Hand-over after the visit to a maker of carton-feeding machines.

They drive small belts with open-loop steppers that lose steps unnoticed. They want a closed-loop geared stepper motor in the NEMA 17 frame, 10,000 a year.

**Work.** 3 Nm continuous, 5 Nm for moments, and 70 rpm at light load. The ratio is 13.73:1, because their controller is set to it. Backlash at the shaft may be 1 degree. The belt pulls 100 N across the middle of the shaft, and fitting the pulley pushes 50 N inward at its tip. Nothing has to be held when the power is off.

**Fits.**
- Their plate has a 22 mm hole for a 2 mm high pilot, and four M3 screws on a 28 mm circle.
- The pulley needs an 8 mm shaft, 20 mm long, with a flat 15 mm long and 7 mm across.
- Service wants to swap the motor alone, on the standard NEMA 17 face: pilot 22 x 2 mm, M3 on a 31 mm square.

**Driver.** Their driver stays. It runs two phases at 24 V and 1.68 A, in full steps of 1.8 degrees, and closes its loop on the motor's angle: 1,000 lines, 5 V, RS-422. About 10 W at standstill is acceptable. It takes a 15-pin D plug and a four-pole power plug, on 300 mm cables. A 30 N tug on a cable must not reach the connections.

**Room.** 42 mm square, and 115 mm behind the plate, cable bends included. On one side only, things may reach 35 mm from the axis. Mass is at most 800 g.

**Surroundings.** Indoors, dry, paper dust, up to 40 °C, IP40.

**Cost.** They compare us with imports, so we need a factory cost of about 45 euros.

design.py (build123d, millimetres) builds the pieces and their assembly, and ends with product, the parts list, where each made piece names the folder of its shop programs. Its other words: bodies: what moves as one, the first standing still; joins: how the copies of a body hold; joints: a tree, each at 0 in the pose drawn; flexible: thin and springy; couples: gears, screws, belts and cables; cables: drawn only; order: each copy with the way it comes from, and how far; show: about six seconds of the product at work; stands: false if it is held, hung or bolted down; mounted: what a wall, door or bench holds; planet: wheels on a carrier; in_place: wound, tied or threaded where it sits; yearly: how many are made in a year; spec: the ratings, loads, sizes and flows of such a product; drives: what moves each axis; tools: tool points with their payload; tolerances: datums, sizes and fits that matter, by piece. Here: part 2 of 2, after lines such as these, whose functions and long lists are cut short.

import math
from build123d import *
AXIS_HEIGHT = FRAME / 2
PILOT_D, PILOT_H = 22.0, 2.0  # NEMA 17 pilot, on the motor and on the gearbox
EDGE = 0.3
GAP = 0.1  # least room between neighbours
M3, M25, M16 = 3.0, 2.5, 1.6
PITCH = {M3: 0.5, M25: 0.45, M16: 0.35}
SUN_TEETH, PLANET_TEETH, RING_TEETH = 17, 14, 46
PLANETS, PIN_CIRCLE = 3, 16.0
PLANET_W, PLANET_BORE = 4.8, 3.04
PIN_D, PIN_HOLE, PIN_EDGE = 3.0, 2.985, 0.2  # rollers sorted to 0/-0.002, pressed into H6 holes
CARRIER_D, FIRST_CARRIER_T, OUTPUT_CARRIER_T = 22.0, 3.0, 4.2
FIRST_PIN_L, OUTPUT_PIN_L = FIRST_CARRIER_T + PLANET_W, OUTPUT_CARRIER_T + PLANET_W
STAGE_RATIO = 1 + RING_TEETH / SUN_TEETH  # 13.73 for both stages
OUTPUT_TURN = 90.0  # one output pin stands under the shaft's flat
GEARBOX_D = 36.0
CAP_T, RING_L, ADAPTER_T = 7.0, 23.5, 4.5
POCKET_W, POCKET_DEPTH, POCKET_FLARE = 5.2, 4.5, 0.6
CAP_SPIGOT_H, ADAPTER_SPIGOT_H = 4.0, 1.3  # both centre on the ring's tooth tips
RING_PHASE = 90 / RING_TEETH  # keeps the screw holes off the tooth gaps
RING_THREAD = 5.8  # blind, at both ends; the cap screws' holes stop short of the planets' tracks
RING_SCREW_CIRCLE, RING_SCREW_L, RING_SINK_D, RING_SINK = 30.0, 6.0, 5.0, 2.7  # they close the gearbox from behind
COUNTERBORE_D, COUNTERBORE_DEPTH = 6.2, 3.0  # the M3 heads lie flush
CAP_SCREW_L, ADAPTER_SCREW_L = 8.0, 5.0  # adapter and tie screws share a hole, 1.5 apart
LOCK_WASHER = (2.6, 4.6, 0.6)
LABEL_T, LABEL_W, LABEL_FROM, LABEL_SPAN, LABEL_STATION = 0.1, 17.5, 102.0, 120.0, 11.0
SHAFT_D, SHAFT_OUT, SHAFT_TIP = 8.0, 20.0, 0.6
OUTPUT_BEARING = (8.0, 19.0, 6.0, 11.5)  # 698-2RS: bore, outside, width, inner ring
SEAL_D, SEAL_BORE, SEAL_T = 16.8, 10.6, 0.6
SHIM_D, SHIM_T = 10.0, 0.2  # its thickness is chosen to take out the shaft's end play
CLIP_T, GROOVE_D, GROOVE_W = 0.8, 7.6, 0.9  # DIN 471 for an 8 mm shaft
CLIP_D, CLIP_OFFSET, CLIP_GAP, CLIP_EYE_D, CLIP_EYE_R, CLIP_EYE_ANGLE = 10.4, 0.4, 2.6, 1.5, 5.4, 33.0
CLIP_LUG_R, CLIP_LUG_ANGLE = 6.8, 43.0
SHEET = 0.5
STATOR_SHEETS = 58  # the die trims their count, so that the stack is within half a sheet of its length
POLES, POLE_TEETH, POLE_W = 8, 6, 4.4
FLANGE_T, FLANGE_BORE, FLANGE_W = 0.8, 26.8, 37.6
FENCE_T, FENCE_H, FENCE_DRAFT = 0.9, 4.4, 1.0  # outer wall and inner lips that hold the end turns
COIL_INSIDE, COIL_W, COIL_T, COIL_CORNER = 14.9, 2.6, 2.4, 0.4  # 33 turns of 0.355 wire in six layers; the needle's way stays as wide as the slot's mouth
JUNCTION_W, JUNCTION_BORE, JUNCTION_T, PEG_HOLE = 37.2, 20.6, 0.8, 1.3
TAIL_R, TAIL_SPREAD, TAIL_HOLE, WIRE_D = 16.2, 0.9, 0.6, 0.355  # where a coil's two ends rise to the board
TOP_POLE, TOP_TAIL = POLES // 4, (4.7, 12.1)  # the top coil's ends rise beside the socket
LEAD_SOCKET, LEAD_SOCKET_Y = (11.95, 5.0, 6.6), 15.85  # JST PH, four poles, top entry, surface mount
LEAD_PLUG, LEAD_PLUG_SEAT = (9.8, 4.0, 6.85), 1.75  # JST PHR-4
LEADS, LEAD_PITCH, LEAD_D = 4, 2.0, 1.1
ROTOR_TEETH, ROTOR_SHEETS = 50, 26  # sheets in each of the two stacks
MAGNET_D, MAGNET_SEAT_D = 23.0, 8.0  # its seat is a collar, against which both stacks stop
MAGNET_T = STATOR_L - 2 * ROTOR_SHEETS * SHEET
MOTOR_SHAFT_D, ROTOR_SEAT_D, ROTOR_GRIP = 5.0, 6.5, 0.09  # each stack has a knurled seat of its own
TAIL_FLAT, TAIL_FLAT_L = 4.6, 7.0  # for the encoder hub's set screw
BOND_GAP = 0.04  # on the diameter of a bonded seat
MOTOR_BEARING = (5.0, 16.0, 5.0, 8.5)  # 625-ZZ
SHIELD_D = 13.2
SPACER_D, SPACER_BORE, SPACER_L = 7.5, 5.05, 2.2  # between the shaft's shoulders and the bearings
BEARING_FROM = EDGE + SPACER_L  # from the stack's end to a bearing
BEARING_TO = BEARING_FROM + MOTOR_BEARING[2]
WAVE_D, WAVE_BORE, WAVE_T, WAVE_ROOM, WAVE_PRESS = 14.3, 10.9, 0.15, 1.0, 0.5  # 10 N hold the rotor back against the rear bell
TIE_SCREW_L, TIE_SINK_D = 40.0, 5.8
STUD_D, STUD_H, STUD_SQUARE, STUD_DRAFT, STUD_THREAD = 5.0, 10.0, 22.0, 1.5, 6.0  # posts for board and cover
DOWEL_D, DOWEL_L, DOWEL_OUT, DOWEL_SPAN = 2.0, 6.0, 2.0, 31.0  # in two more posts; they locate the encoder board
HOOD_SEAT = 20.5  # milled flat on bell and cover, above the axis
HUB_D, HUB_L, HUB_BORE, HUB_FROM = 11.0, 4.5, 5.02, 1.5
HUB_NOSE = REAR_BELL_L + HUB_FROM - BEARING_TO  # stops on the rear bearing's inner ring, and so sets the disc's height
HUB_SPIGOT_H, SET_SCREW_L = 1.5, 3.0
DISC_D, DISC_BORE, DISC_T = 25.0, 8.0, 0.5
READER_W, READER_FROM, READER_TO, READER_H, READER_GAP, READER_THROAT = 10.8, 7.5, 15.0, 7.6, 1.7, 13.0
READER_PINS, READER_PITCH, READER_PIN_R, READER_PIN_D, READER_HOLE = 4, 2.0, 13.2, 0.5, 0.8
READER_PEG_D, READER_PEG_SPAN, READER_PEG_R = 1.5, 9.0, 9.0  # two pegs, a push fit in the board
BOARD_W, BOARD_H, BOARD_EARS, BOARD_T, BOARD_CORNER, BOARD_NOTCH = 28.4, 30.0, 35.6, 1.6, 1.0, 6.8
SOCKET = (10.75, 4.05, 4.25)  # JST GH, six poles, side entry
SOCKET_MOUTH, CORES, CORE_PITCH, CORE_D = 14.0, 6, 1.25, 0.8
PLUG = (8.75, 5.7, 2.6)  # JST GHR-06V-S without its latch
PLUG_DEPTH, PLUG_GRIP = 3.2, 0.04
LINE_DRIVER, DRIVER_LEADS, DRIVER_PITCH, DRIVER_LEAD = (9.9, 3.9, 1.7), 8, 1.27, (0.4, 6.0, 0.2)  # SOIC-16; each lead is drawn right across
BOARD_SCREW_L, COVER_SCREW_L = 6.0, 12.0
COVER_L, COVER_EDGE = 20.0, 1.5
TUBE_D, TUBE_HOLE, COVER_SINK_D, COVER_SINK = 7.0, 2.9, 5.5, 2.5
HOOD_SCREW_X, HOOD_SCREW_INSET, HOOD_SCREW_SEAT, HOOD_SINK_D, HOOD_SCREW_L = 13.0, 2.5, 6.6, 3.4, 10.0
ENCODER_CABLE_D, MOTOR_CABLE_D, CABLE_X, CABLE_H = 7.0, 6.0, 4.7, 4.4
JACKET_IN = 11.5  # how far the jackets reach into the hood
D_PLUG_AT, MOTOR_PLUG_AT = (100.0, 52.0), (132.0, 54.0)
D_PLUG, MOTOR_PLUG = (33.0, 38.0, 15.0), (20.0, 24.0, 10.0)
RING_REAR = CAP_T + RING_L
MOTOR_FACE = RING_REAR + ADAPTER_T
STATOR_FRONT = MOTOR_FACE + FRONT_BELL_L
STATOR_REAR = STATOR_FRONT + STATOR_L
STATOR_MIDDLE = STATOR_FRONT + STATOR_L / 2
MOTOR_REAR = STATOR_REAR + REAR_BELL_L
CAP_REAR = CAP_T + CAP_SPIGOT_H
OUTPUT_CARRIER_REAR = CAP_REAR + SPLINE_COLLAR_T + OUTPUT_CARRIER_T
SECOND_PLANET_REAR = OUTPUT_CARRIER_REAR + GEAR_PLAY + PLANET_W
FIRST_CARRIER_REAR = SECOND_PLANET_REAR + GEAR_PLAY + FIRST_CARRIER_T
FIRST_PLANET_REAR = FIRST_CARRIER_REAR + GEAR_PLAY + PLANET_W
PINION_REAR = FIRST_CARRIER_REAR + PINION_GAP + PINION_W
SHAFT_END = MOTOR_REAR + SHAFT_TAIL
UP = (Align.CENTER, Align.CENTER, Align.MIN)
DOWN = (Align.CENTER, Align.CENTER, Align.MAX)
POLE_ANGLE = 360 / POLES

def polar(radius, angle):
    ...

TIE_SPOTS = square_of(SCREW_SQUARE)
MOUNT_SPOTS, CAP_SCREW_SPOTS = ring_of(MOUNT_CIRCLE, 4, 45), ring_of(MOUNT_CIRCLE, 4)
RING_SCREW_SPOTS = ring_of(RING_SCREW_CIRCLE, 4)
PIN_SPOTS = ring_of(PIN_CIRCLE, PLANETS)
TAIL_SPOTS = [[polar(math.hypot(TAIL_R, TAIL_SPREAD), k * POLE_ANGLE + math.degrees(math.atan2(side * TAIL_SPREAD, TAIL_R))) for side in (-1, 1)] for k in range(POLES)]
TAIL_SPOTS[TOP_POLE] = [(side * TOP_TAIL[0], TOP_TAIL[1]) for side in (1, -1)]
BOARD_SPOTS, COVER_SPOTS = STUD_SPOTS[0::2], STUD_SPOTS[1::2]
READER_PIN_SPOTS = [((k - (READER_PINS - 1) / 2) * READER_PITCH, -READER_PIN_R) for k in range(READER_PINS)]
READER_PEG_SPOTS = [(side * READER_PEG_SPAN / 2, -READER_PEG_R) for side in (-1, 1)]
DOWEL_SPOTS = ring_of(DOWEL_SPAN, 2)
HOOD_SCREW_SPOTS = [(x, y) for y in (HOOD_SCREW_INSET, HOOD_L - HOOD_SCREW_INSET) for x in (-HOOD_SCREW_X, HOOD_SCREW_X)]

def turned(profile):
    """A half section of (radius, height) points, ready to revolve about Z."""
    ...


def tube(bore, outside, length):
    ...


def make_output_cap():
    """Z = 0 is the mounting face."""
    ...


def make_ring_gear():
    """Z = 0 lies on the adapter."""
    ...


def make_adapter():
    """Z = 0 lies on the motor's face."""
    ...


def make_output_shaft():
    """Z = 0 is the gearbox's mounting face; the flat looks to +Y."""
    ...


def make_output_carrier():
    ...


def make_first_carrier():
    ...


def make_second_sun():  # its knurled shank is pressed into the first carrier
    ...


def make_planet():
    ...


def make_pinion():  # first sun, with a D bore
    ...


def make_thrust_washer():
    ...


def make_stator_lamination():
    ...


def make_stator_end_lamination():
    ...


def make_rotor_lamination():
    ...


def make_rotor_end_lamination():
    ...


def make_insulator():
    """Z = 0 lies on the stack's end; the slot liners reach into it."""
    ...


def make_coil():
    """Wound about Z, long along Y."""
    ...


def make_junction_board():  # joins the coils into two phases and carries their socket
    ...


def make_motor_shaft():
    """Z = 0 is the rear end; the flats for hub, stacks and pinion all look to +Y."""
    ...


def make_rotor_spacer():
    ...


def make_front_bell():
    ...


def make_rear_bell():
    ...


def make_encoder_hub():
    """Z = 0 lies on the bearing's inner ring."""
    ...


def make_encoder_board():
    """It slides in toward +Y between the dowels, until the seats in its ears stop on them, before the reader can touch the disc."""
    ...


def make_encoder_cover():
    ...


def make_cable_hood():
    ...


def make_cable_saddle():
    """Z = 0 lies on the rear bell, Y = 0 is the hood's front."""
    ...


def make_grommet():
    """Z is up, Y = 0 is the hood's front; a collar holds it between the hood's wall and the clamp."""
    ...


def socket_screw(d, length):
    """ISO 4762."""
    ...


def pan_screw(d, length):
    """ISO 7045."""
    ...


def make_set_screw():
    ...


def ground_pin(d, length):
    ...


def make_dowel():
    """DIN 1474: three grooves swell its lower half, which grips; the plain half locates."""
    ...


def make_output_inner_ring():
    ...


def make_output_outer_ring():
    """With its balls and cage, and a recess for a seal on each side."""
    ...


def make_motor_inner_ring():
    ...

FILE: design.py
def make_motor_outer_ring():
    """With its balls, cage and shields."""
    _, outside, width, ring = MOTOR_BEARING
    with BuildPart() as part:
        Cylinder(outside / 2, width, align=UP)
        chamfer(part.edges().filter_by(GeomType.CIRCLE), EDGE)
        Hole((SPACER_D + 4 * GAP) / 2)
        with Locations((0, 0, SEAL_T)):
            Cylinder((ring + GAP) / 2, width - 2 * SEAL_T, align=UP, mode=Mode.SUBTRACT)
        with Locations((0, 0, 0), (0, 0, width)):
            Cylinder(SHIELD_D / 2, 4 * GAP, mode=Mode.SUBTRACT)
    return part.part


def make_circlip():
    """DIN 471; its eyes look to +X."""
    with BuildPart() as part:
        with BuildSketch():
            with Locations((-CLIP_OFFSET, 0)):
                Circle(CLIP_D / 2)
            with BuildLine():  # the two lugs
                low, high = polar(CLIP_LUG_R, -CLIP_LUG_ANGLE), polar(CLIP_LUG_R, CLIP_LUG_ANGLE)
                ThreePointArc(low, (CLIP_LUG_R, 0), high)
                Polyline(high, (0, high[1]), (0, low[1]), low)
            make_face()
            with Locations(polar(CLIP_EYE_R, CLIP_EYE_ANGLE), polar(CLIP_EYE_R, -CLIP_EYE_ANGLE)):
                Circle(CLIP_EYE_D / 2, mode=Mode.SUBTRACT)
            Circle(GROOVE_D / 2, mode=Mode.SUBTRACT)
            Rectangle(CLIP_D, CLIP_GAP, align=(Align.MIN, Align.CENTER), mode=Mode.SUBTRACT)
        extrude(amount=CLIP_T)
    return part.part


def make_wave_washer():  # three waves
    rise = (WAVE_ROOM + WAVE_PRESS - WAVE_T) / 2
    rims = [Edge.make_spline([(*polar(d / 2, a), rise * (1 + math.cos(math.radians(3 * a)))) for a in range(0, 360, 10)], periodic=True) for d in (WAVE_BORE, WAVE_D)]
    with BuildPart() as part:
        add(Solid.extrude(Face.make_surface_from_curves(*rims), (0, 0, WAVE_T)))
    return part.part


def make_label():
    with BuildPart() as part:
        revolve(turned([(GEARBOX_D / 2, 0), (GEARBOX_D / 2 + LABEL_T, 0), (GEARBOX_D / 2 + LABEL_T, LABEL_W), (GEARBOX_D / 2, LABEL_W)]), Axis.Z, LABEL_SPAN)
    return part.part


def make_reader():  # forked emitter and detector; Z = 0 lies on the board
    with BuildPart() as part:
        with Locations((0, -(READER_FROM + READER_TO) / 2)):
            Box(READER_W, READER_TO - READER_FROM, READER_H, align=DOWN)
        with Locations((0, 0, HUB_FROM + HUB_L + DISC_T / 2 - STUD_H)):
            Box(READER_W, 2 * READER_THROAT, READER_GAP, mode=Mode.SUBTRACT)
        with Locations(*READER_PIN_SPOTS):
            Cylinder(READER_PIN_D / 2, BOARD_T + 1, align=UP)
        with Locations(*READER_PEG_SPOTS):
            Cylinder(READER_PEG_D / 2, BOARD_T, align=UP)
        chamfer(part.edges().filter_by_position(Axis.Z, BOARD_T - GAP, BOARD_T + GAP).filter_by(GeomType.CIRCLE), EDGE)
    return part.part


def make_socket():  # Y = 0 is its mouth
    with BuildPart() as part:
        Box(*SOCKET, align=(Align.CENTER, Align.MAX, Align.MIN))
        with Locations((0, 0, SOCKET[2] / 2)):
            Box(PLUG[0] - PLUG_GRIP, PLUG_DEPTH, PLUG[2], align=(Align.CENTER, Align.MAX, Align.CENTER), mode=Mode.SUBTRACT)
        with Locations((PLUG[0] / 4, 0, (SOCKET[2] + PLUG[2]) / 2)):  # keyway
            Box(1.0, PLUG_DEPTH, 0.8, align=(Align.CENTER, Align.MAX, Align.CENTER), mode=Mode.SUBTRACT)
    return part.part


def make_line_driver():  # Z = 0 lies on the board
    with BuildPart() as part:
        Box(*LINE_DRIVER, align=UP)
        with Locations(*[((k - (DRIVER_LEADS - 1) / 2) * DRIVER_PITCH, 0, 0) for k in range(DRIVER_LEADS)]):
            Box(*DRIVER_LEAD, align=UP)
    return part.part


def make_core_plug():  # Y = 0 is its nose
    with BuildPart() as part:
        Box(*PLUG, align=(Align.CENTER, Align.MIN, Align.CENTER))
        with Locations((PLUG[0] / 4, 0, PLUG[2] / 2)):  # key
            Box(1.0, PLUG[1], 0.8, align=(Align.CENTER, Align.MIN, Align.CENTER))
    return part.part


def make_lead_socket():  # Z = 0 lies on the junction board
    with BuildPart() as part:
        Box(*LEAD_SOCKET, align=UP)
        with Locations((0, 0, LEAD_PLUG_SEAT)):
            Box(LEAD_PLUG[0] - PLUG_GRIP, *LEAD_PLUG[1:], align=UP, mode=Mode.SUBTRACT)
            Box(2 * LEAD_PITCH, *LEAD_SOCKET[1:], align=(Align.CENTER, Align.MAX, Align.MIN), mode=Mode.SUBTRACT)  # keyway
    return part.part


def make_lead_plug():  # Z = 0 is its nose
    with BuildPart() as part:
        Box(*LEAD_PLUG, align=UP)
        Box(2 * LEAD_PITCH - GAP, LEAD_SOCKET[1] / 2, LEAD_PLUG[2], align=(Align.CENTER, Align.MAX, Align.MIN))  # key
        chamfer(part.edges().group_by(Axis.Z)[0], EDGE)
    return part.part


def make_d_plug():  # DE-15 in a moulded hood; the cable enters at Y = 0
    width, length, high = D_PLUG
    with BuildPart() as part:
        with BuildSketch() as plan:
            Polygon((-7, 0), (-width / 2, -length / 3), (-width / 2, -length), (width / 2, -length), (width / 2, -length / 3), (7, 0), align=None)
            fillet(plan.vertices(), 2)
        extrude(amount=high)
        fillet(part.edges().filter_by(Axis.Z, reverse=True), 1.5)
        with BuildSketch(Plane((0, -length, high / 2), x_dir=(1, 0, 0), z_dir=(0, -1, 0))) as shell:
            Trapezoid(18.6, 9.2, 80)
            fillet(shell.vertices(), 2.6)
            offset(amount=-0.5, mode=Mode.SUBTRACT)
            for row, shift in ((-1, -0.57), (0, 0.57), (1, -0.57)):
                with Locations((shift, 1.98 * row)):
                    with GridLocations(2.29, 0, 5, 1):
                        Circle(0.38)
            with GridLocations(25, 0, 2, 1):  # jack screws
                Circle(1.4)
        extrude(amount=5.9)
    return part.part


def make_motor_plug():  # keyed housing with four contacts in a row; the cable enters at Y = 0
    width, length, high = MOTOR_PLUG
    with BuildPart() as part:
        with BuildSketch(Plane.XZ) as section:
            Rectangle(width, high, align=(Align.CENTER, Align.MIN))
            chamfer(section.vertices().group_by(Axis.Y)[-1], 2)
        extrude(amount=length)
        with BuildSketch(Plane((0, -length, high / 2), x_dir=(1, 0, 0), z_dir=(0, -1, 0))):
            with GridLocations(4.2, 0, 4, 1):
                Rectangle(3.4, 3.4)
        extrude(amount=-length / 3, mode=Mode.SUBTRACT)
        with Locations((0, -length / 2, high)):  # latch
            Box(4, length / 2, 2, align=UP)
    return part.part


# ---------------------------------------------------------------- Places
def ahead(station, turn=0.0):
    """On the axis at a station, with Z toward the output and Y up."""
    return Location((0, station, AXIS_HEIGHT), (90, 0, 0)) * Rot(0, 0, turn)


def behind(station, turn=0.0):
    """The same with Z toward the encoder."""
    return ahead(station) * Rot(0, 180, 0) * Rot(0, 0, turn)


def point(place, x=0.0, y=0.0, z=0.0):
    return [round(v, 3) for v in (place * Pos(x, y, z)).position]


def planet_turn(at):
    """How a planet at that angle stands to mesh with the ring."""
    return at - (at - RING_PHASE) * RING_TEETH / PLANET_TEETH


def sun_turn(at):
    """How a sun stands to mesh with a planet at that angle."""
    return at - (180 - (at - RING_PHASE) * RING_TEETH) / SUN_TEETH


CARRIER_TURN = sun_turn(OUTPUT_TURN)
ROTOR_TURN = math.remainder(sun_turn(CARRIER_TURN), 360 / SUN_TEETH)
SECOND_PLANETS = [ahead(SECOND_PLANET_REAR) * Location(polar(PIN_CIRCLE / 2, a), planet_turn(a)) for a in (OUTPUT_TURN + k * 360 / PLANETS for k in range(PLANETS))]
FIRST_PLANETS = [ahead(FIRST_PLANET_REAR) * Location(polar(PIN_CIRCLE / 2, a), planet_turn(a)) for a in (CARRIER_TURN + k * 360 / PLANETS for k in range(PLANETS))]
CARRIERS = [ahead(OUTPUT_CARRIER_REAR, OUTPUT_TURN), ahead(FIRST_CARRIER_REAR, CARRIER_TURN)]
ROTOR_STACKS = [ahead(STATOR_MIDDLE - MAGNET_T / 2, ROTOR_TURN), behind(STATOR_MIDDLE + MAGNET_T / 2, -ROTOR_TURN)]
OUTPUT_BEARINGS = [ahead(OUTPUT_BEARING[2] - PILOT_H), ahead(CAP_REAR)]
MOTOR_BEARINGS = [ahead(STATOR_FRONT - BEARING_FROM), behind(STATOR_REAR + BEARING_FROM)]
JUNCTION = behind(STATOR_REAR + FENCE_H)
LEAD_HEADER = JUNCTION * Pos(0, LEAD_SOCKET_Y, JUNCTION_T)
HUB = behind(MOTOR_REAR + HUB_FROM, -ROTOR_TURN)
BOARD = behind(MOTOR_REAR + STUD_H)
CORE_PLUG = BOARD * Pos(0, SOCKET_MOUTH - PLUG_DEPTH, BOARD_T + SOCKET[2] / 2)
HOOD = Pos(0, STATOR_REAR, AXIS_HEIGHT + HOOD_SEAT)

if __name__ == "__main__":
    stator_sheet, rotor_sheet, rotor_end = make_stator_lamination(), make_rotor_lamination(), make_rotor_end_lamination()
    planet, insulator, coil, spacer = make_planet(), make_insulator(), make_coil(), make_rotor_spacer()
    first_pin, output_pin, dowel = ground_pin(PIN_D, FIRST_PIN_L), ground_pin(PIN_D, OUTPUT_PIN_L), make_dowel()
    output_inner, output_outer, seal = make_output_inner_ring(), make_output_outer_ring(), tube(SEAL_BORE, SEAL_D, SEAL_T)
    motor_inner, motor_outer = make_motor_inner_ring(), make_motor_outer_ring()
    cap_screw, lock_washer, adapter_screw = socket_screw(M25, CAP_SCREW_L), tube(*LOCK_WASHER), socket_screw(M3, ADAPTER_SCREW_L)
    ring_screw, tie_screw, hood_screw = socket_screw(M25, RING_SCREW_L), socket_screw(M3, TIE_SCREW_L), pan_screw(M16, HOOD_SCREW_L)
    board_screw, cover_screw = pan_screw(M25, BOARD_SCREW_L), pan_screw(M25, COVER_SCREW_L)
    assembly = Compound(children=[
        ahead(0) * make_output_cap(),  # Output cap-1
        ahead(RING_REAR) * make_ring_gear(),  # Ring gear-1
        ahead(MOTOR_FACE) * make_adapter(),  # Adapter-1
        ahead(LABEL_STATION + LABEL_W, LABEL_FROM) * make_label(),  # Label-1
        *[ahead(POCKET_DEPTH) * Pos(*p) * lock_washer for p in CAP_SCREW_SPOTS],  # Lock washer
        *[ahead(POCKET_DEPTH - LOCK_WASHER[2]) * Pos(*p) * cap_screw for p in CAP_SCREW_SPOTS],  # Cap screw
        *[behind(MOTOR_FACE - RING_SINK) * Pos(*p) * ring_screw for p in RING_SCREW_SPOTS],  # Ring screw
        *[ahead(RING_REAR + COUNTERBORE_DEPTH) * Pos(*p) * adapter_screw for p in TIE_SPOTS],  # Adapter screw
        ahead(0) * make_output_shaft(),  # Output shaft-1
        *[place * output_inner for place in OUTPUT_BEARINGS],  # Output inner ring
        *[place * output_outer for place in OUTPUT_BEARINGS],  # Output outer ring
        *[place * Pos(0, 0, z) * seal for place in OUTPUT_BEARINGS for z in (GAP, OUTPUT_BEARING[2] - GAP - SEAL_T)],  # Bearing seal
        ahead(-PILOT_H) * tube(SHAFT_D + BOND_GAP, SHIM_D, SHIM_T),  # Shim-1
        ahead(-PILOT_H - SHIM_T) * make_circlip(),  # Circlip-1
        CARRIERS[0] * make_output_carrier(),  # Output carrier-1
        CARRIERS[1] * make_first_carrier(),  # First carrier-1
        CARRIERS[1] * make_second_sun(),  # Second sun-1
        *[CARRIERS[0] * Pos(*p, -PLANET_W) * output_pin for p in PIN_SPOTS],  # Output pin
        *[CARRIERS[1] * Pos(*p, -PLANET_W) * first_pin for p in PIN_SPOTS],  # Planet pin
        *[place * planet for place in SECOND_PLANETS + FIRST_PLANETS],  # Planet
        ahead(RING_REAR - ADAPTER_SPIGOT_H) * make_thrust_washer(),  # Thrust washer-1
        ahead(PINION_REAR, ROTOR_TURN) * make_pinion(),  # Pinion-1
        ahead(STATOR_FRONT) * make_front_bell(),  # Front bell-1
        behind(STATOR_REAR) * make_rear_bell(),  # Rear bell-1
        ahead(STATOR_FRONT + SHEET) * make_stator_end_lamination(),  # Stator end lamination-1
        *[ahead(STATOR_FRONT + k * SHEET) * stator_sheet for k in range(2, STATOR_SHEETS + 1)],  # Stator lamination
        *[place * insulator for place in (ahead(STATOR_FRONT), behind(STATOR_REAR))],  # Insulator
        *[ahead(STATOR_MIDDLE, k * POLE_ANGLE) * Location((0, COIL_INSIDE, 0), (-90, 0, 0)) * coil for k in range(POLES)],  # Coil
        JUNCTION * make_junction_board(),  # Junction board-1
        LEAD_HEADER * make_lead_socket(),  # Lead socket-1
        LEAD_HEADER * Pos(0, 0, LEAD_PLUG_SEAT) * make_lead_plug(),  # Lead plug-1
        *[behind(MOTOR_REAR - COUNTERBORE_DEPTH) * Pos(*p) * tie_screw for p in TIE_SPOTS],  # Tie screw
        ahead(SHAFT_END, ROTOR_TURN) * make_motor_shaft(),  # Motor shaft-1
        *[place * Pos(0, 0, (ROTOR_SHEETS - 1) * SHEET) * rotor_end for place in ROTOR_STACKS],  # Rotor end lamination
        *[place * Pos(0, 0, k * SHEET) * rotor_sheet for place in ROTOR_STACKS for k in range(ROTOR_SHEETS - 1)],  # Rotor lamination
        ahead(STATOR_MIDDLE + MAGNET_T / 2) * tube(MAGNET_SEAT_D + BOND_GAP, MAGNET_D, MAGNET_T),  # Magnet-1
        *[place * Pos(0, 0, -SPACER_L) * spacer for place in MOTOR_BEARINGS],  # Rotor spacer
        *[place * motor_inner for place in MOTOR_BEARINGS],  # Motor inner ring
        *[place * motor_outer for place in MOTOR_BEARINGS],  # Motor outer ring
        ahead(STATOR_FRONT - BEARING_TO + WAVE_PRESS / 2) * make_wave_washer(),  # Wave washer-1
        HUB * Pos(0, 0, -HUB_NOSE) * make_encoder_hub(),  # Encoder hub-1
        HUB * Location((0, TAIL_FLAT - MOTOR_SHAFT_D / 2 + SET_SCREW_L, HUB_L / 2), (-90, 0, 0)) * make_set_screw(),  # Set screw-1
        HUB * Pos(0, 0, HUB_L) * tube(DISC_BORE, DISC_D, DISC_T),  # Code disc-1
        *[BOARD * Pos(*p, DOWEL_OUT - DOWEL_L) * dowel for p in DOWEL_SPOTS],  # Dowel
        BOARD * make_encoder_board(),  # Encoder board-1
        BOARD * make_reader(),  # Encoder reader-1
        BOARD * Pos(0, SOCKET_MOUTH, BOARD_T) * make_socket(),  # Encoder socket-1
        BOARD * Pos(0, 0, BOARD_T) * make_line_driver(),  # Line driver-1
        CORE_PLUG * make_core_plug(),  # Core plug-1
        *[BOARD * Pos(*p, BOARD_T) * board_screw for p in BOARD_SPOTS],  # Board screw
        behind(MOTOR_REAR) * make_encoder_cover(),  # Encoder cover-1
        *[behind(MOTOR_REAR + COVER_L - COVER_SINK) * Pos(*p) * cover_screw for p in COVER_SPOTS],  # Cover screw
        HOOD * make_cable_saddle(),  # Cable saddle-1
        HOOD * make_grommet(),  # Grommet-1
        HOOD * make_cable_hood(),  # Cable hood-1
        *[HOOD * Pos(*p, HOOD_SCREW_SEAT) * hood_screw for p in HOOD_SCREW_SPOTS],  # Hood screw
        Pos(*D_PLUG_AT) * make_d_plug(),  # Encoder plug-1
        Pos(*MOTOR_PLUG_AT) * make_motor_plug(),  # Motor plug-1
    ])


# ---------------------------------------------------------------- The product
def copies(name, first, last=None):
    """Name-1 to Name-first, or Name-first to Name-last."""
    return [f"{name}-{k}" for k in (range(first, last + 1) if last else range(1, first + 1))]


def made(name, material, finish, **more):
    return {name: {"folder": name.lower().replace(" ", "_"), "material": material, "finish": finish, **more}}


def tapped(d, spots, start, end):
    return [{"male": False, "d": d, "pitch": PITCH[d], "from": [x, y, start], "to": [x, y, end]} for x, y in spots]


def put(names, way, travel):
    return {"put": names if isinstance(names, list) else [names], "from": way, "travel": travel}


def hinge(name, on, at):
    return {"name": name, "type": "hinge", "on": on, "moves": name, "at": at, "axis": FRONT}


def cable(d, finish, *stops):
    return {"d": d, "finish": finish, "through": [["frame", list(at), list(way)] for at, way in stops]}


FRONT, REAR, ABOVE, BELOW = [0, -1, 0], [0, 1, 0], [0, 0, 1], [0, 0, -1]
STATOR = ["Stator end lamination-1", *copies("Stator lamination", STATOR_SHEETS - 1)]
NORTH = [*copies("Rotor lamination", ROTOR_SHEETS - 1), "Rotor end lamination-1"]
SOUTH = [*copies("Rotor lamination", ROTOR_SHEETS, 2 * ROTOR_SHEETS - 2), "Rotor end lamination-2"]
CABLE_Z = AXIS_HEIGHT + HOOD_SEAT + CABLE_H
JACKET_END = STATOR_REAR + JACKET_IN
LEAD_TOP, LEAD_BEND = LEAD_PLUG_SEAT + LEAD_PLUG[2], (HOOD_SEAT + CABLE_H - LEAD_SOCKET_Y) / 2
SET_SCREW_WAY = [round(v, 4) for v in HUB.y_axis.direction]

COIL_ENDS = [cable(WIRE_D, "copper", *[(point(JUNCTION, *spot, z), REAR) for z in (FLANGE_T + COIL_T - FENCE_H, JUNCTION_T)])
             for pole, ends in enumerate(TAIL_SPOTS) if pole != TOP_POLE for spot in ends]
COIL_ENDS += [cable(WIRE_D, "copper", (point(JUNCTION, x, COIL_INSIDE, COIL_T - FENCE_H - FLANGE_T), BELOW), *[(point(JUNCTION, x, y, z), REAR) for z in (0, JUNCTION_T)])
              for x, y in TAIL_SPOTS[TOP_POLE]]
# The motor's leads turn up through the cover's slot, and forward into their jacket
MOTOR_LEADS = [cable(LEAD_D, f"{colour} plastic", (point(LEAD_HEADER, x, 0, LEAD_TOP), REAR), (point(LEAD_HEADER, x, LEAD_BEND, LEAD_TOP + LEAD_BEND), ABOVE),
                     ((CABLE_X - 0.6 * x, JACKET_END, CABLE_Z), (0.5, -1, 0)))
               for x, colour in zip(((k - (LEADS - 1) / 2) * LEAD_PITCH for k in range(LEADS)), ("black", "green", "red", "blue"))]
ENCODER_CORES = [cable(CORE_D, f"{colour} plastic", (point(CORE_PLUG, x, PLUG[1]), ABOVE), (point(CORE_PLUG * Pos(x, HOOD_SEAT - SOCKET_MOUTH + PLUG_DEPTH)), ABOVE),
                       ((-0.8 * x - 2, MOTOR_REAR + STUD_H - 0.5, CABLE_Z), (-0.5, -1, 0)), ((-CABLE_X - 0.7 * x, JACKET_END, CABLE_Z), FRONT))
                 for x, colour in zip(((k - (CORES - 1) / 2) * CORE_PITCH for k in range(CORES)), ("black", "green", "yellow", "blue", "white", "red"))]

product = {
    "name": "Closed-loop geared stepper actuator, NEMA 17, 13.73:1",
    "yearly": 10000,
    "pieces": {
        **made("Output cap", "aluminium 6061-T6", "aluminium", threads=tapped(M3, MOUNT_SPOTS, 0, -CAP_T)),
        **made("Ring gear", "alloy steel 42CrMo4", "nickel",
               threads=tapped(M25, CAP_SCREW_SPOTS, RING_L, RING_L - RING_THREAD) + tapped(M25, RING_SCREW_SPOTS, 0, RING_THREAD)),
        **made("Adapter", "aluminium A380", "aluminium"),
        **made("Output shaft", "alloy steel 42CrMo4", "blackened steel"),
        **made("Output carrier", "sintered steel", "steel"),  # both carriers are Sint-D39
        **made("First carrier", "sintered steel", "steel"),
        **made("Second sun", "case-hardening steel 16MnCr5", "steel"),
        **made("Planet", "case-hardening steel 16MnCr5", "steel"),
        **made("Pinion", "case-hardening steel 16MnCr5", "steel"),
        **made("Thrust washer", "spring steel", "steel"),
        **made("Front bell", "aluminium A380", "black paint"),
        **made("Rear bell", "aluminium A380", "black paint"),
        **made("Stator lamination", "electrical steel M400-50A", "blackened steel"),  # only the finished stack's outside is blackened
        **made("Stator end lamination", "electrical steel M400-50A", "blackened steel"),
        **made("Rotor lamination", "electrical steel M400-50A", "steel"),
        **made("Rotor end lamination", "electrical steel M400-50A", "steel"),
        **made("Insulator", "PA6", "white plastic"),  # a heat-stabilised grade for class B
        **made("Junction board", "FR4", "green plastic"),
        **made("Motor shaft", "stainless steel 303", "stainless steel"),
        **made("Rotor spacer", "brass C360", "brass"),
        **made("Encoder hub", "aluminium 6061-T6", "aluminium"),
        **made("Encoder board", "FR4", "green plastic"),
        **made("Encoder cover", "aluminium A380", "black paint"),
        **made("Cable hood", "PA6-GF30", "black plastic"),
        **made("Grommet", "rubber NBR", "black rubber"),
        **made("Cable saddle", "PA6-GF30", "black plastic"),
        "Coil": {"bought": "enamelled copper wire 0.355 class B, 33 turns, 0.45 ohm 1.68 A", "material": "copper", "finish": "copper", "grams": 2.3},
        "Magnet": {"bought": "neodymium ring magnet N35SH 23 x 8 x 3, axial", "material": "steel", "finish": "nickel", "grams": 8.2},
        "Output inner ring": {"bought": "ball bearing 698-2RS 8 x 19 x 6", "material": "steel", "finish": "steel", "grams": 2.2},
        "Output outer ring": {"bought": "ball bearing 698-2RS 8 x 19 x 6", "material": "steel", "finish": "steel", "grams": 4.8},
        "Bearing seal": {"bought": "ball bearing 698-2RS 8 x 19 x 6", "material": "rubber NBR", "finish": "black rubber", "grams": 0.1},
        "Motor inner ring": {"bought": "ball bearing 625-ZZ 5 x 16 x 5", "material": "steel", "finish": "steel", "grams": 1.3},
        "Motor outer ring": {"bought": "ball bearing 625-ZZ 5 x 16 x 5", "material": "steel", "finish": "steel", "grams": 3.6},
        "Wave washer": {"bought": "wave spring washer 14.3 x 10.9 x 0.15, 1.5 high", "material": "spring steel", "finish": "blackened steel", "flexible": True, "grams": 0.08},
        "Planet pin": {"bought": "hardened ground roller 3 x 7.8, grade 2", "material": "bearing steel 100Cr6", "finish": "steel", "grams": 0.43},
        "Output pin": {"bought": "hardened ground roller 3 x 9, grade 2", "material": "bearing steel 100Cr6", "finish": "steel", "grams": 0.5},
        "Dowel": {"bought": "half-length reverse-taper grooved pin DIN 1474 2 x 6", "material": "steel", "finish": "steel", "grams": 0.15},
        "Shim": {"bought": "shim ring 8 x 10 x 0.2", "material": "spring steel", "finish": "steel", "grams": 0.04},
        "Circlip": {"bought": "circlip DIN 471 8 x 0.8", "material": "spring steel", "finish": "blackened steel", "flexible": True, "grams": 0.25},
        "Cap screw": {"bought": "ISO4762 M2.5x8", "finish": "blackened steel"},
        "Ring screw": {"bought": "ISO4762 M2.5x6", "finish": "blackened steel"},
        "Lock washer": {"bought": "light spring lock washer GB 859 2.5", "material": "spring steel", "finish": "blackened steel", "grams": 0.05},
        "Adapter screw": {"bought": "ISO4762 M3x5", "finish": "stainless steel"},
        "Tie screw": {"bought": "ISO4762 M3x40"},
        "Set screw": {"bought": "ISO4026 M2.5x3"},
        "Board screw": {"bought": "ISO7045 M2.5x6"},
        "Cover screw": {"bought": "ISO7045 M2.5x12", "finish": "blackened steel"},
        "Hood screw": {"bought": "ISO7045 M1.6x10", "finish": "blackened steel"},
        "Code disc": {"bought": "code disc 25 x 8 x 0.5, 1000 lines, chrome on glass", "material": "glass", "finish": "clear", "grams": 0.55},
        "Encoder reader": {"bought": "optical encoder reader, transmissive, two channels, with locating pegs, 5 V 20 mA, -40 to 115 C", "material": "PC", "finish": "black plastic", "grams": 0.8},
        "Encoder socket": {"bought": "socket JST SM06B-GHS-TB, 6 poles, 1 A", "material": "PA6", "finish": "white plastic", "grams": 0.25},
        "Line driver": {"bought": "RS-422 line driver AM26C31, 4 channels, SOIC-16, 5 V, -40 to 125 C", "material": "FR4", "finish": "black plastic", "grams": 0.15},
        "Core plug": {"bought": "plug JST GHR-06V-S, 6 poles, 1 A", "material": "PA6", "finish": "white plastic", "grams": 0.15},
        "Encoder plug": {"bought": "D-sub plug DE-15 male, three rows, with hood", "material": "PVC", "finish": "black plastic", "grams": 22},
        "Motor plug": {"bought": "keyed plug, 4 poles, 4.2 pitch, 9 A", "material": "PA6", "finish": "black plastic", "grams": 5},
        "Lead socket": {"bought": "socket JST B4B-PH-SM4-TB, 4 poles, 2 A", "material": "PA6", "finish": "white plastic", "grams": 0.4},
        "Lead plug": {"bought": "plug JST PHR-4, 4 poles, 2 A", "material": "PA6", "finish": "white plastic", "grams": 0.25},
        "Label": {"bought": "self-adhesive polyester label 38 x 17.5, printed with hot-surface sign ISO 7010 W017 and 'Let motor cool before swapping'", "material": "PET", "finish": "#f2f4fa plastic", "grams": 0.1},
    },
    "bodies": {
        "frame": ["Output cap-1"],
        "output": ["Output shaft-1", "Output carrier-1", "Shim-1", "Circlip-1", *copies("Output inner ring", 2), *copies("Output pin", PLANETS)],
        "first carrier": ["First carrier-1", "Second sun-1", *copies("Planet pin", PLANETS)],
        **{f"planet {k + 1}": [f"Planet-{k + 1}"] for k in range(2 * PLANETS)},
        "rotor": ["Motor shaft-1", "Pinion-1", "Magnet-1", *NORTH, *SOUTH, *copies("Rotor spacer", 2), *copies("Motor inner ring", 2), "Encoder hub-1", "Set screw-1", "Code disc-1"],
    },
    "joins": [
        ["Label-1", "Ring gear-1", "glue"],
        *[[ring, "Output cap-1", "press"] for ring in copies("Output outer ring", 2)],
        ["Output carrier-1", "Output shaft-1", "press"],
        *[[pin, "Output carrier-1", "press"] for pin in copies("Output pin", PLANETS)],
        *[[pin, "First carrier-1", "press"] for pin in copies("Planet pin", PLANETS)],
        ["Second sun-1", "First carrier-1", "press"],
        ["Pinion-1", "Motor shaft-1", "glue"],
        *[[sheet, "Motor shaft-1", "press"] for sheet in NORTH + SOUTH],  # each stack is interlocked in the die and pressed on whole
        ["Magnet-1", NORTH[0], "glue"],
        ["Magnet-1", SOUTH[0], "glue"],
        *[[ring, "Motor shaft-1", "press"] for ring in copies("Motor inner ring", 2)],
        *[[coil, insulator, "tie"] for coil in copies("Coil", POLES) for insulator in copies("Insulator", 2)],
        ["Junction board-1", "Insulator-2", "glue"],
        ["Lead socket-1", "Junction board-1", "solder"],
        ["Lead plug-1", "Lead socket-1", "press"],
        *[[dowel, "Rear bell-1", "press"] for dowel in copies("Dowel", 2)],
        ["Code disc-1", "Encoder hub-1", "glue"],
        ["Encoder reader-1", "Encoder board-1", "solder"],
        ["Encoder socket-1", "Encoder board-1", "solder"],
        ["Line driver-1", "Encoder board-1", "solder"],
        ["Core plug-1", "Encoder socket-1", "press"],  # its own latch holds it
    ],
    "joints": [
        hinge("output", "frame", point(ahead(0))),
        hinge("first carrier", "frame", point(CARRIERS[1])),
        hinge("rotor", "frame", point(ahead(STATOR_FRONT))),
        *[hinge(f"planet {k + 1}", "output" if k < PLANETS else "first carrier", point(place)) for k, place in enumerate(SECOND_PLANETS + FIRST_PLANETS)],
    ],

    "couples": [
        *[{"follows": f"planet {k + 1}", "drive": "output" if k < PLANETS else "first carrier", "ratio": -RING_TEETH / PLANET_TEETH,
           "between": [f"Planet-{k + 1}", "Ring gear-1"], "planet": True} for k in range(2 * PLANETS)],
        {"follows": "first carrier", "drive": "output", "ratio": STAGE_RATIO, "between": ["Second sun-1", "Planet-1"], "planet": True},
        {"follows": "rotor", "drive": "first carrier", "ratio": STAGE_RATIO, "between": ["Pinion-1", f"Planet-{PLANETS + 1}"], "planet": True},
    ],
    "drives": [{"joint": "output", "by": [STATOR[1], NORTH[1]], "rated": 3, "peak": 5, "speed": 420, "brake": False}],
    "tools": [{"on": "Output shaft-1", "at": point(ahead(-SHAFT_OUT / 2)), "payload_kg": 10}],
    # Rails, both from the machine's closed-loop driver, whose supply the machine's stop button cuts:
    #   24 to 48 V chopped to 1.68 A a phase: motor plug (1 A+ green, 2 A- black, 3 B+ red, 4 B- blue), motor cable 4 x AWG 24,
    #     lead plug (JST PH, 2 A), junction board, four coils in series in each phase (1.8 ohm, 3.2 mH).
    #   5 V, 0.1 A: encoder plug (2 supply, 3 ground), shielded cable 3 x 2 x AWG 26, core plug, encoder board, reader and line driver (125 C);
    #     RS-422 back to the driver on 1 A+, 13 A-, 11 B+, 12 B-.
    # The motor can hold 5.7 Nm at the output, so the driver limits the current where the output could jam.
    # There is no brake, fan or limit switch: without power a load turns the output back.
    # Both cables unplug under the cover; the hood clamps their jackets on the saddle.
    "cables": [
        cable(ENCODER_CABLE_D, "black rubber", ((-CABLE_X, JACKET_END, CABLE_Z), FRONT), ((-CABLE_X, STATOR_REAR, CABLE_Z), FRONT),
              ((9, 52, 61), (0.85, 0, 0.48)), ((37, 59, 68.5), (0.9, 0.45, 0.02)), ((72, 89, 63.5), (0.65, 0.75, -0.15)), ((94, 126, 53), (0.35, 0.88, -0.3)),
              ((D_PLUG_AT[0], 144, 31), BELOW), ((D_PLUG_AT[0], 120, D_PLUG[2] / 2), FRONT), ((*D_PLUG_AT, D_PLUG[2] / 2), FRONT)),
        cable(MOTOR_CABLE_D, "black rubber", ((CABLE_X, JACKET_END, CABLE_Z), FRONT), ((CABLE_X, STATOR_REAR, CABLE_Z), FRONT),
              ((14, 53, 54), (0.65, -0.55, 0.52)), ((38, 45, 70.7), (0.88, 0.05, 0.45)), ((82, 66, 76), (0.75, 0.65, -0.15)), ((124, 116, 50), (0.4, 0.8, -0.45)),
              ((MOTOR_PLUG_AT[0], 131, 27), BELOW), ((MOTOR_PLUG_AT[0], 109, MOTOR_PLUG[2] / 2), FRONT), ((*MOTOR_PLUG_AT, MOTOR_PLUG[2] / 2), FRONT)),
        *MOTOR_LEADS, *ENCODER_CORES, *COIL_ENDS,
    ],
    # The die stacks the sheets. Their grinding steps are done on the whole stack: the stator's bore and corners in one holding, before
    # it is wound, and the rotor on its shaft's centres. The shop lists them sheet by sheet
    # Each stator's length is gauged under the tie screws' load, and its rotor gets the front spacer of that grade.
    # The rotor is magnetised in the closed motor. The gearbox is greased and run in as a closed unit, and its shaft is turned as it goes onto the pinion.
    # Every screw in metal that has no lock washer gets thread-locking compound
    "order": [
        {"group": "junction", "steps": [
            {"put": ["Junction board-1"]},
            put("Lead socket-1", REAR, 8)]},
        {"group": "stator", "steps": [
            {"put": STATOR[:1]},
            *[put(sheet, REAR, 3) for sheet in STATOR[1:]],
            put("Insulator-1", FRONT, 20),
            put("Insulator-2", REAR, 20),
            {"put": copies("Coil", POLES), "in_place": "wound"},
            put("@junction", REAR, 10)]},
        {"group": "rotor", "steps": [
            {"put": ["Motor shaft-1"]},
            *[put(sheet, FRONT, 36) for sheet in NORTH],
            *[put(name, REAR, 36) for name in ["Magnet-1", *SOUTH]],
            put("Rotor spacer-1", FRONT, 25),
            put("Rotor spacer-2", REAR, 25),
            put(["Motor inner ring-1", "Motor outer ring-1"], FRONT, 25),
            put(["Motor inner ring-2", "Motor outer ring-2"], REAR, 25)]},
        {"group": "bell", "steps": [
            {"put": ["Rear bell-1"]},
            put(copies("Dowel", 2), REAR, 8)]},
        {"group": "shaft", "steps": [
            {"put": ["Output carrier-1"]},
            put(copies("Output pin", PLANETS), FRONT, 12),
            put("Output shaft-1", FRONT, 10)]},
        {"group": "carrier", "steps": [
            {"put": ["First carrier-1"]},
            put(copies("Planet pin", PLANETS), FRONT, 12),
            put("Second sun-1", FRONT, 6)]},
        {"group": "gearbox", "steps": [
            {"put": ["Output cap-1"]},
            put(["Output inner ring-1", "Output outer ring-1", *copies("Bearing seal", 2)], FRONT, 10),
            put(["Output inner ring-2", "Output outer ring-2", *copies("Bearing seal", 3, 4)], REAR, 10),
            put("@shaft", REAR, 35),
            put("Shim-1", FRONT, 22),
            put("Circlip-1", FRONT, 22),
            put("Ring gear-1", REAR, 20),
            put(copies("Lock washer", 4), FRONT, 30),
            put(copies("Cap screw", 4), FRONT, 36),
            put(copies("Planet", PLANETS), REAR, 20),
            put("@carrier", REAR, 20),
            put(copies("Planet", PLANETS + 1, 2 * PLANETS), REAR, 12),
            put("Thrust washer-1", REAR, 6),
            put("Adapter-1", REAR, 8),
            put(copies("Ring screw", 4), REAR, 12)]},
        {"group": "disc", "steps": [
            {"put": ["Encoder hub-1"]},
            put("Code disc-1", REAR, 5)]},
        {"group": "reader", "steps": [
            {"put": ["Encoder board-1"]},
            put("Encoder socket-1", REAR, 8),
            put("Line driver-1", REAR, 8),
            put("Encoder reader-1", FRONT, 8)]},
        {"put": ["Front bell-1"]},
        put("Wave washer-1", REAR, 15),
        put("@rotor", REAR, 25),
        put("@stator", REAR, 55),
        put("@bell", REAR, 24),
        put(copies("Tie screw", 4), REAR, 55),
        put("Pinion-1", FRONT, 10),
        put("@gearbox", FRONT, 14),
        put(copies("Adapter screw", 4), FRONT, 15),
        put("@disc", REAR, 15),
        put("Set screw-1", SET_SCREW_WAY, 25),
        put("Lead plug-1", REAR, 16),
        put("@reader", BELOW, 42),
        put(copies("Board screw", 2), REAR, 12),
        put("Core plug-1", ABOVE, 15),
        put("Encoder cover-1", REAR, 22),
        put(copies("Cover screw", 2), REAR, 18),
        put("Cable saddle-1", ABOVE, 6),
        put("Grommet-1", ABOVE, 10),
        put("Cable hood-1", ABOVE, 14),
        put(copies("Hood screw", 4), ABOVE, 15),
        put("Label-1", [-1, 0, 0.3], 20),
        put(["Encoder plug-1", "Motor plug-1"], ABOVE, 20),
    ],
    "show": [
        {"move": {"output": 90}, "seconds": 1.2},
        {"move": {"output": 180}, "seconds": 1.2},
        {"move": {"output": 360}, "seconds": 1.6},
        {"move": {"output": 0}, "seconds": 2},
    ],
    "tolerances": {name: {"features": [{"at": [x, y, thickness / 2], "size": "H6"} for x, y in PIN_SPOTS]}
                   for name, thickness in (("Output carrier", OUTPUT_CARRIER_T), ("First carrier", FIRST_CARRIER_T))},
    "stands": False,
    "mounted": ["Output cap-1"],
    "spec": {
        "grams": 690,
        "volts": 24,
        "watts": 10,
        "ip": 40,
        "mates": [["Output cap-1", "PCD 28"], ["Front bell-1", "NEMA 17"]],
        "loads": [
            {"on": "Output shaft-1", "newtons": 100, "way": BELOW, "at": point(ahead(-SHAFT_OUT / 2))},
            {"on": "Output shaft-1", "newtons": 50, "way": REAR, "at": point(ahead(-SHAFT_OUT))},
            {"joint": "output", "newton_metres": 5},
        ],
    },
}
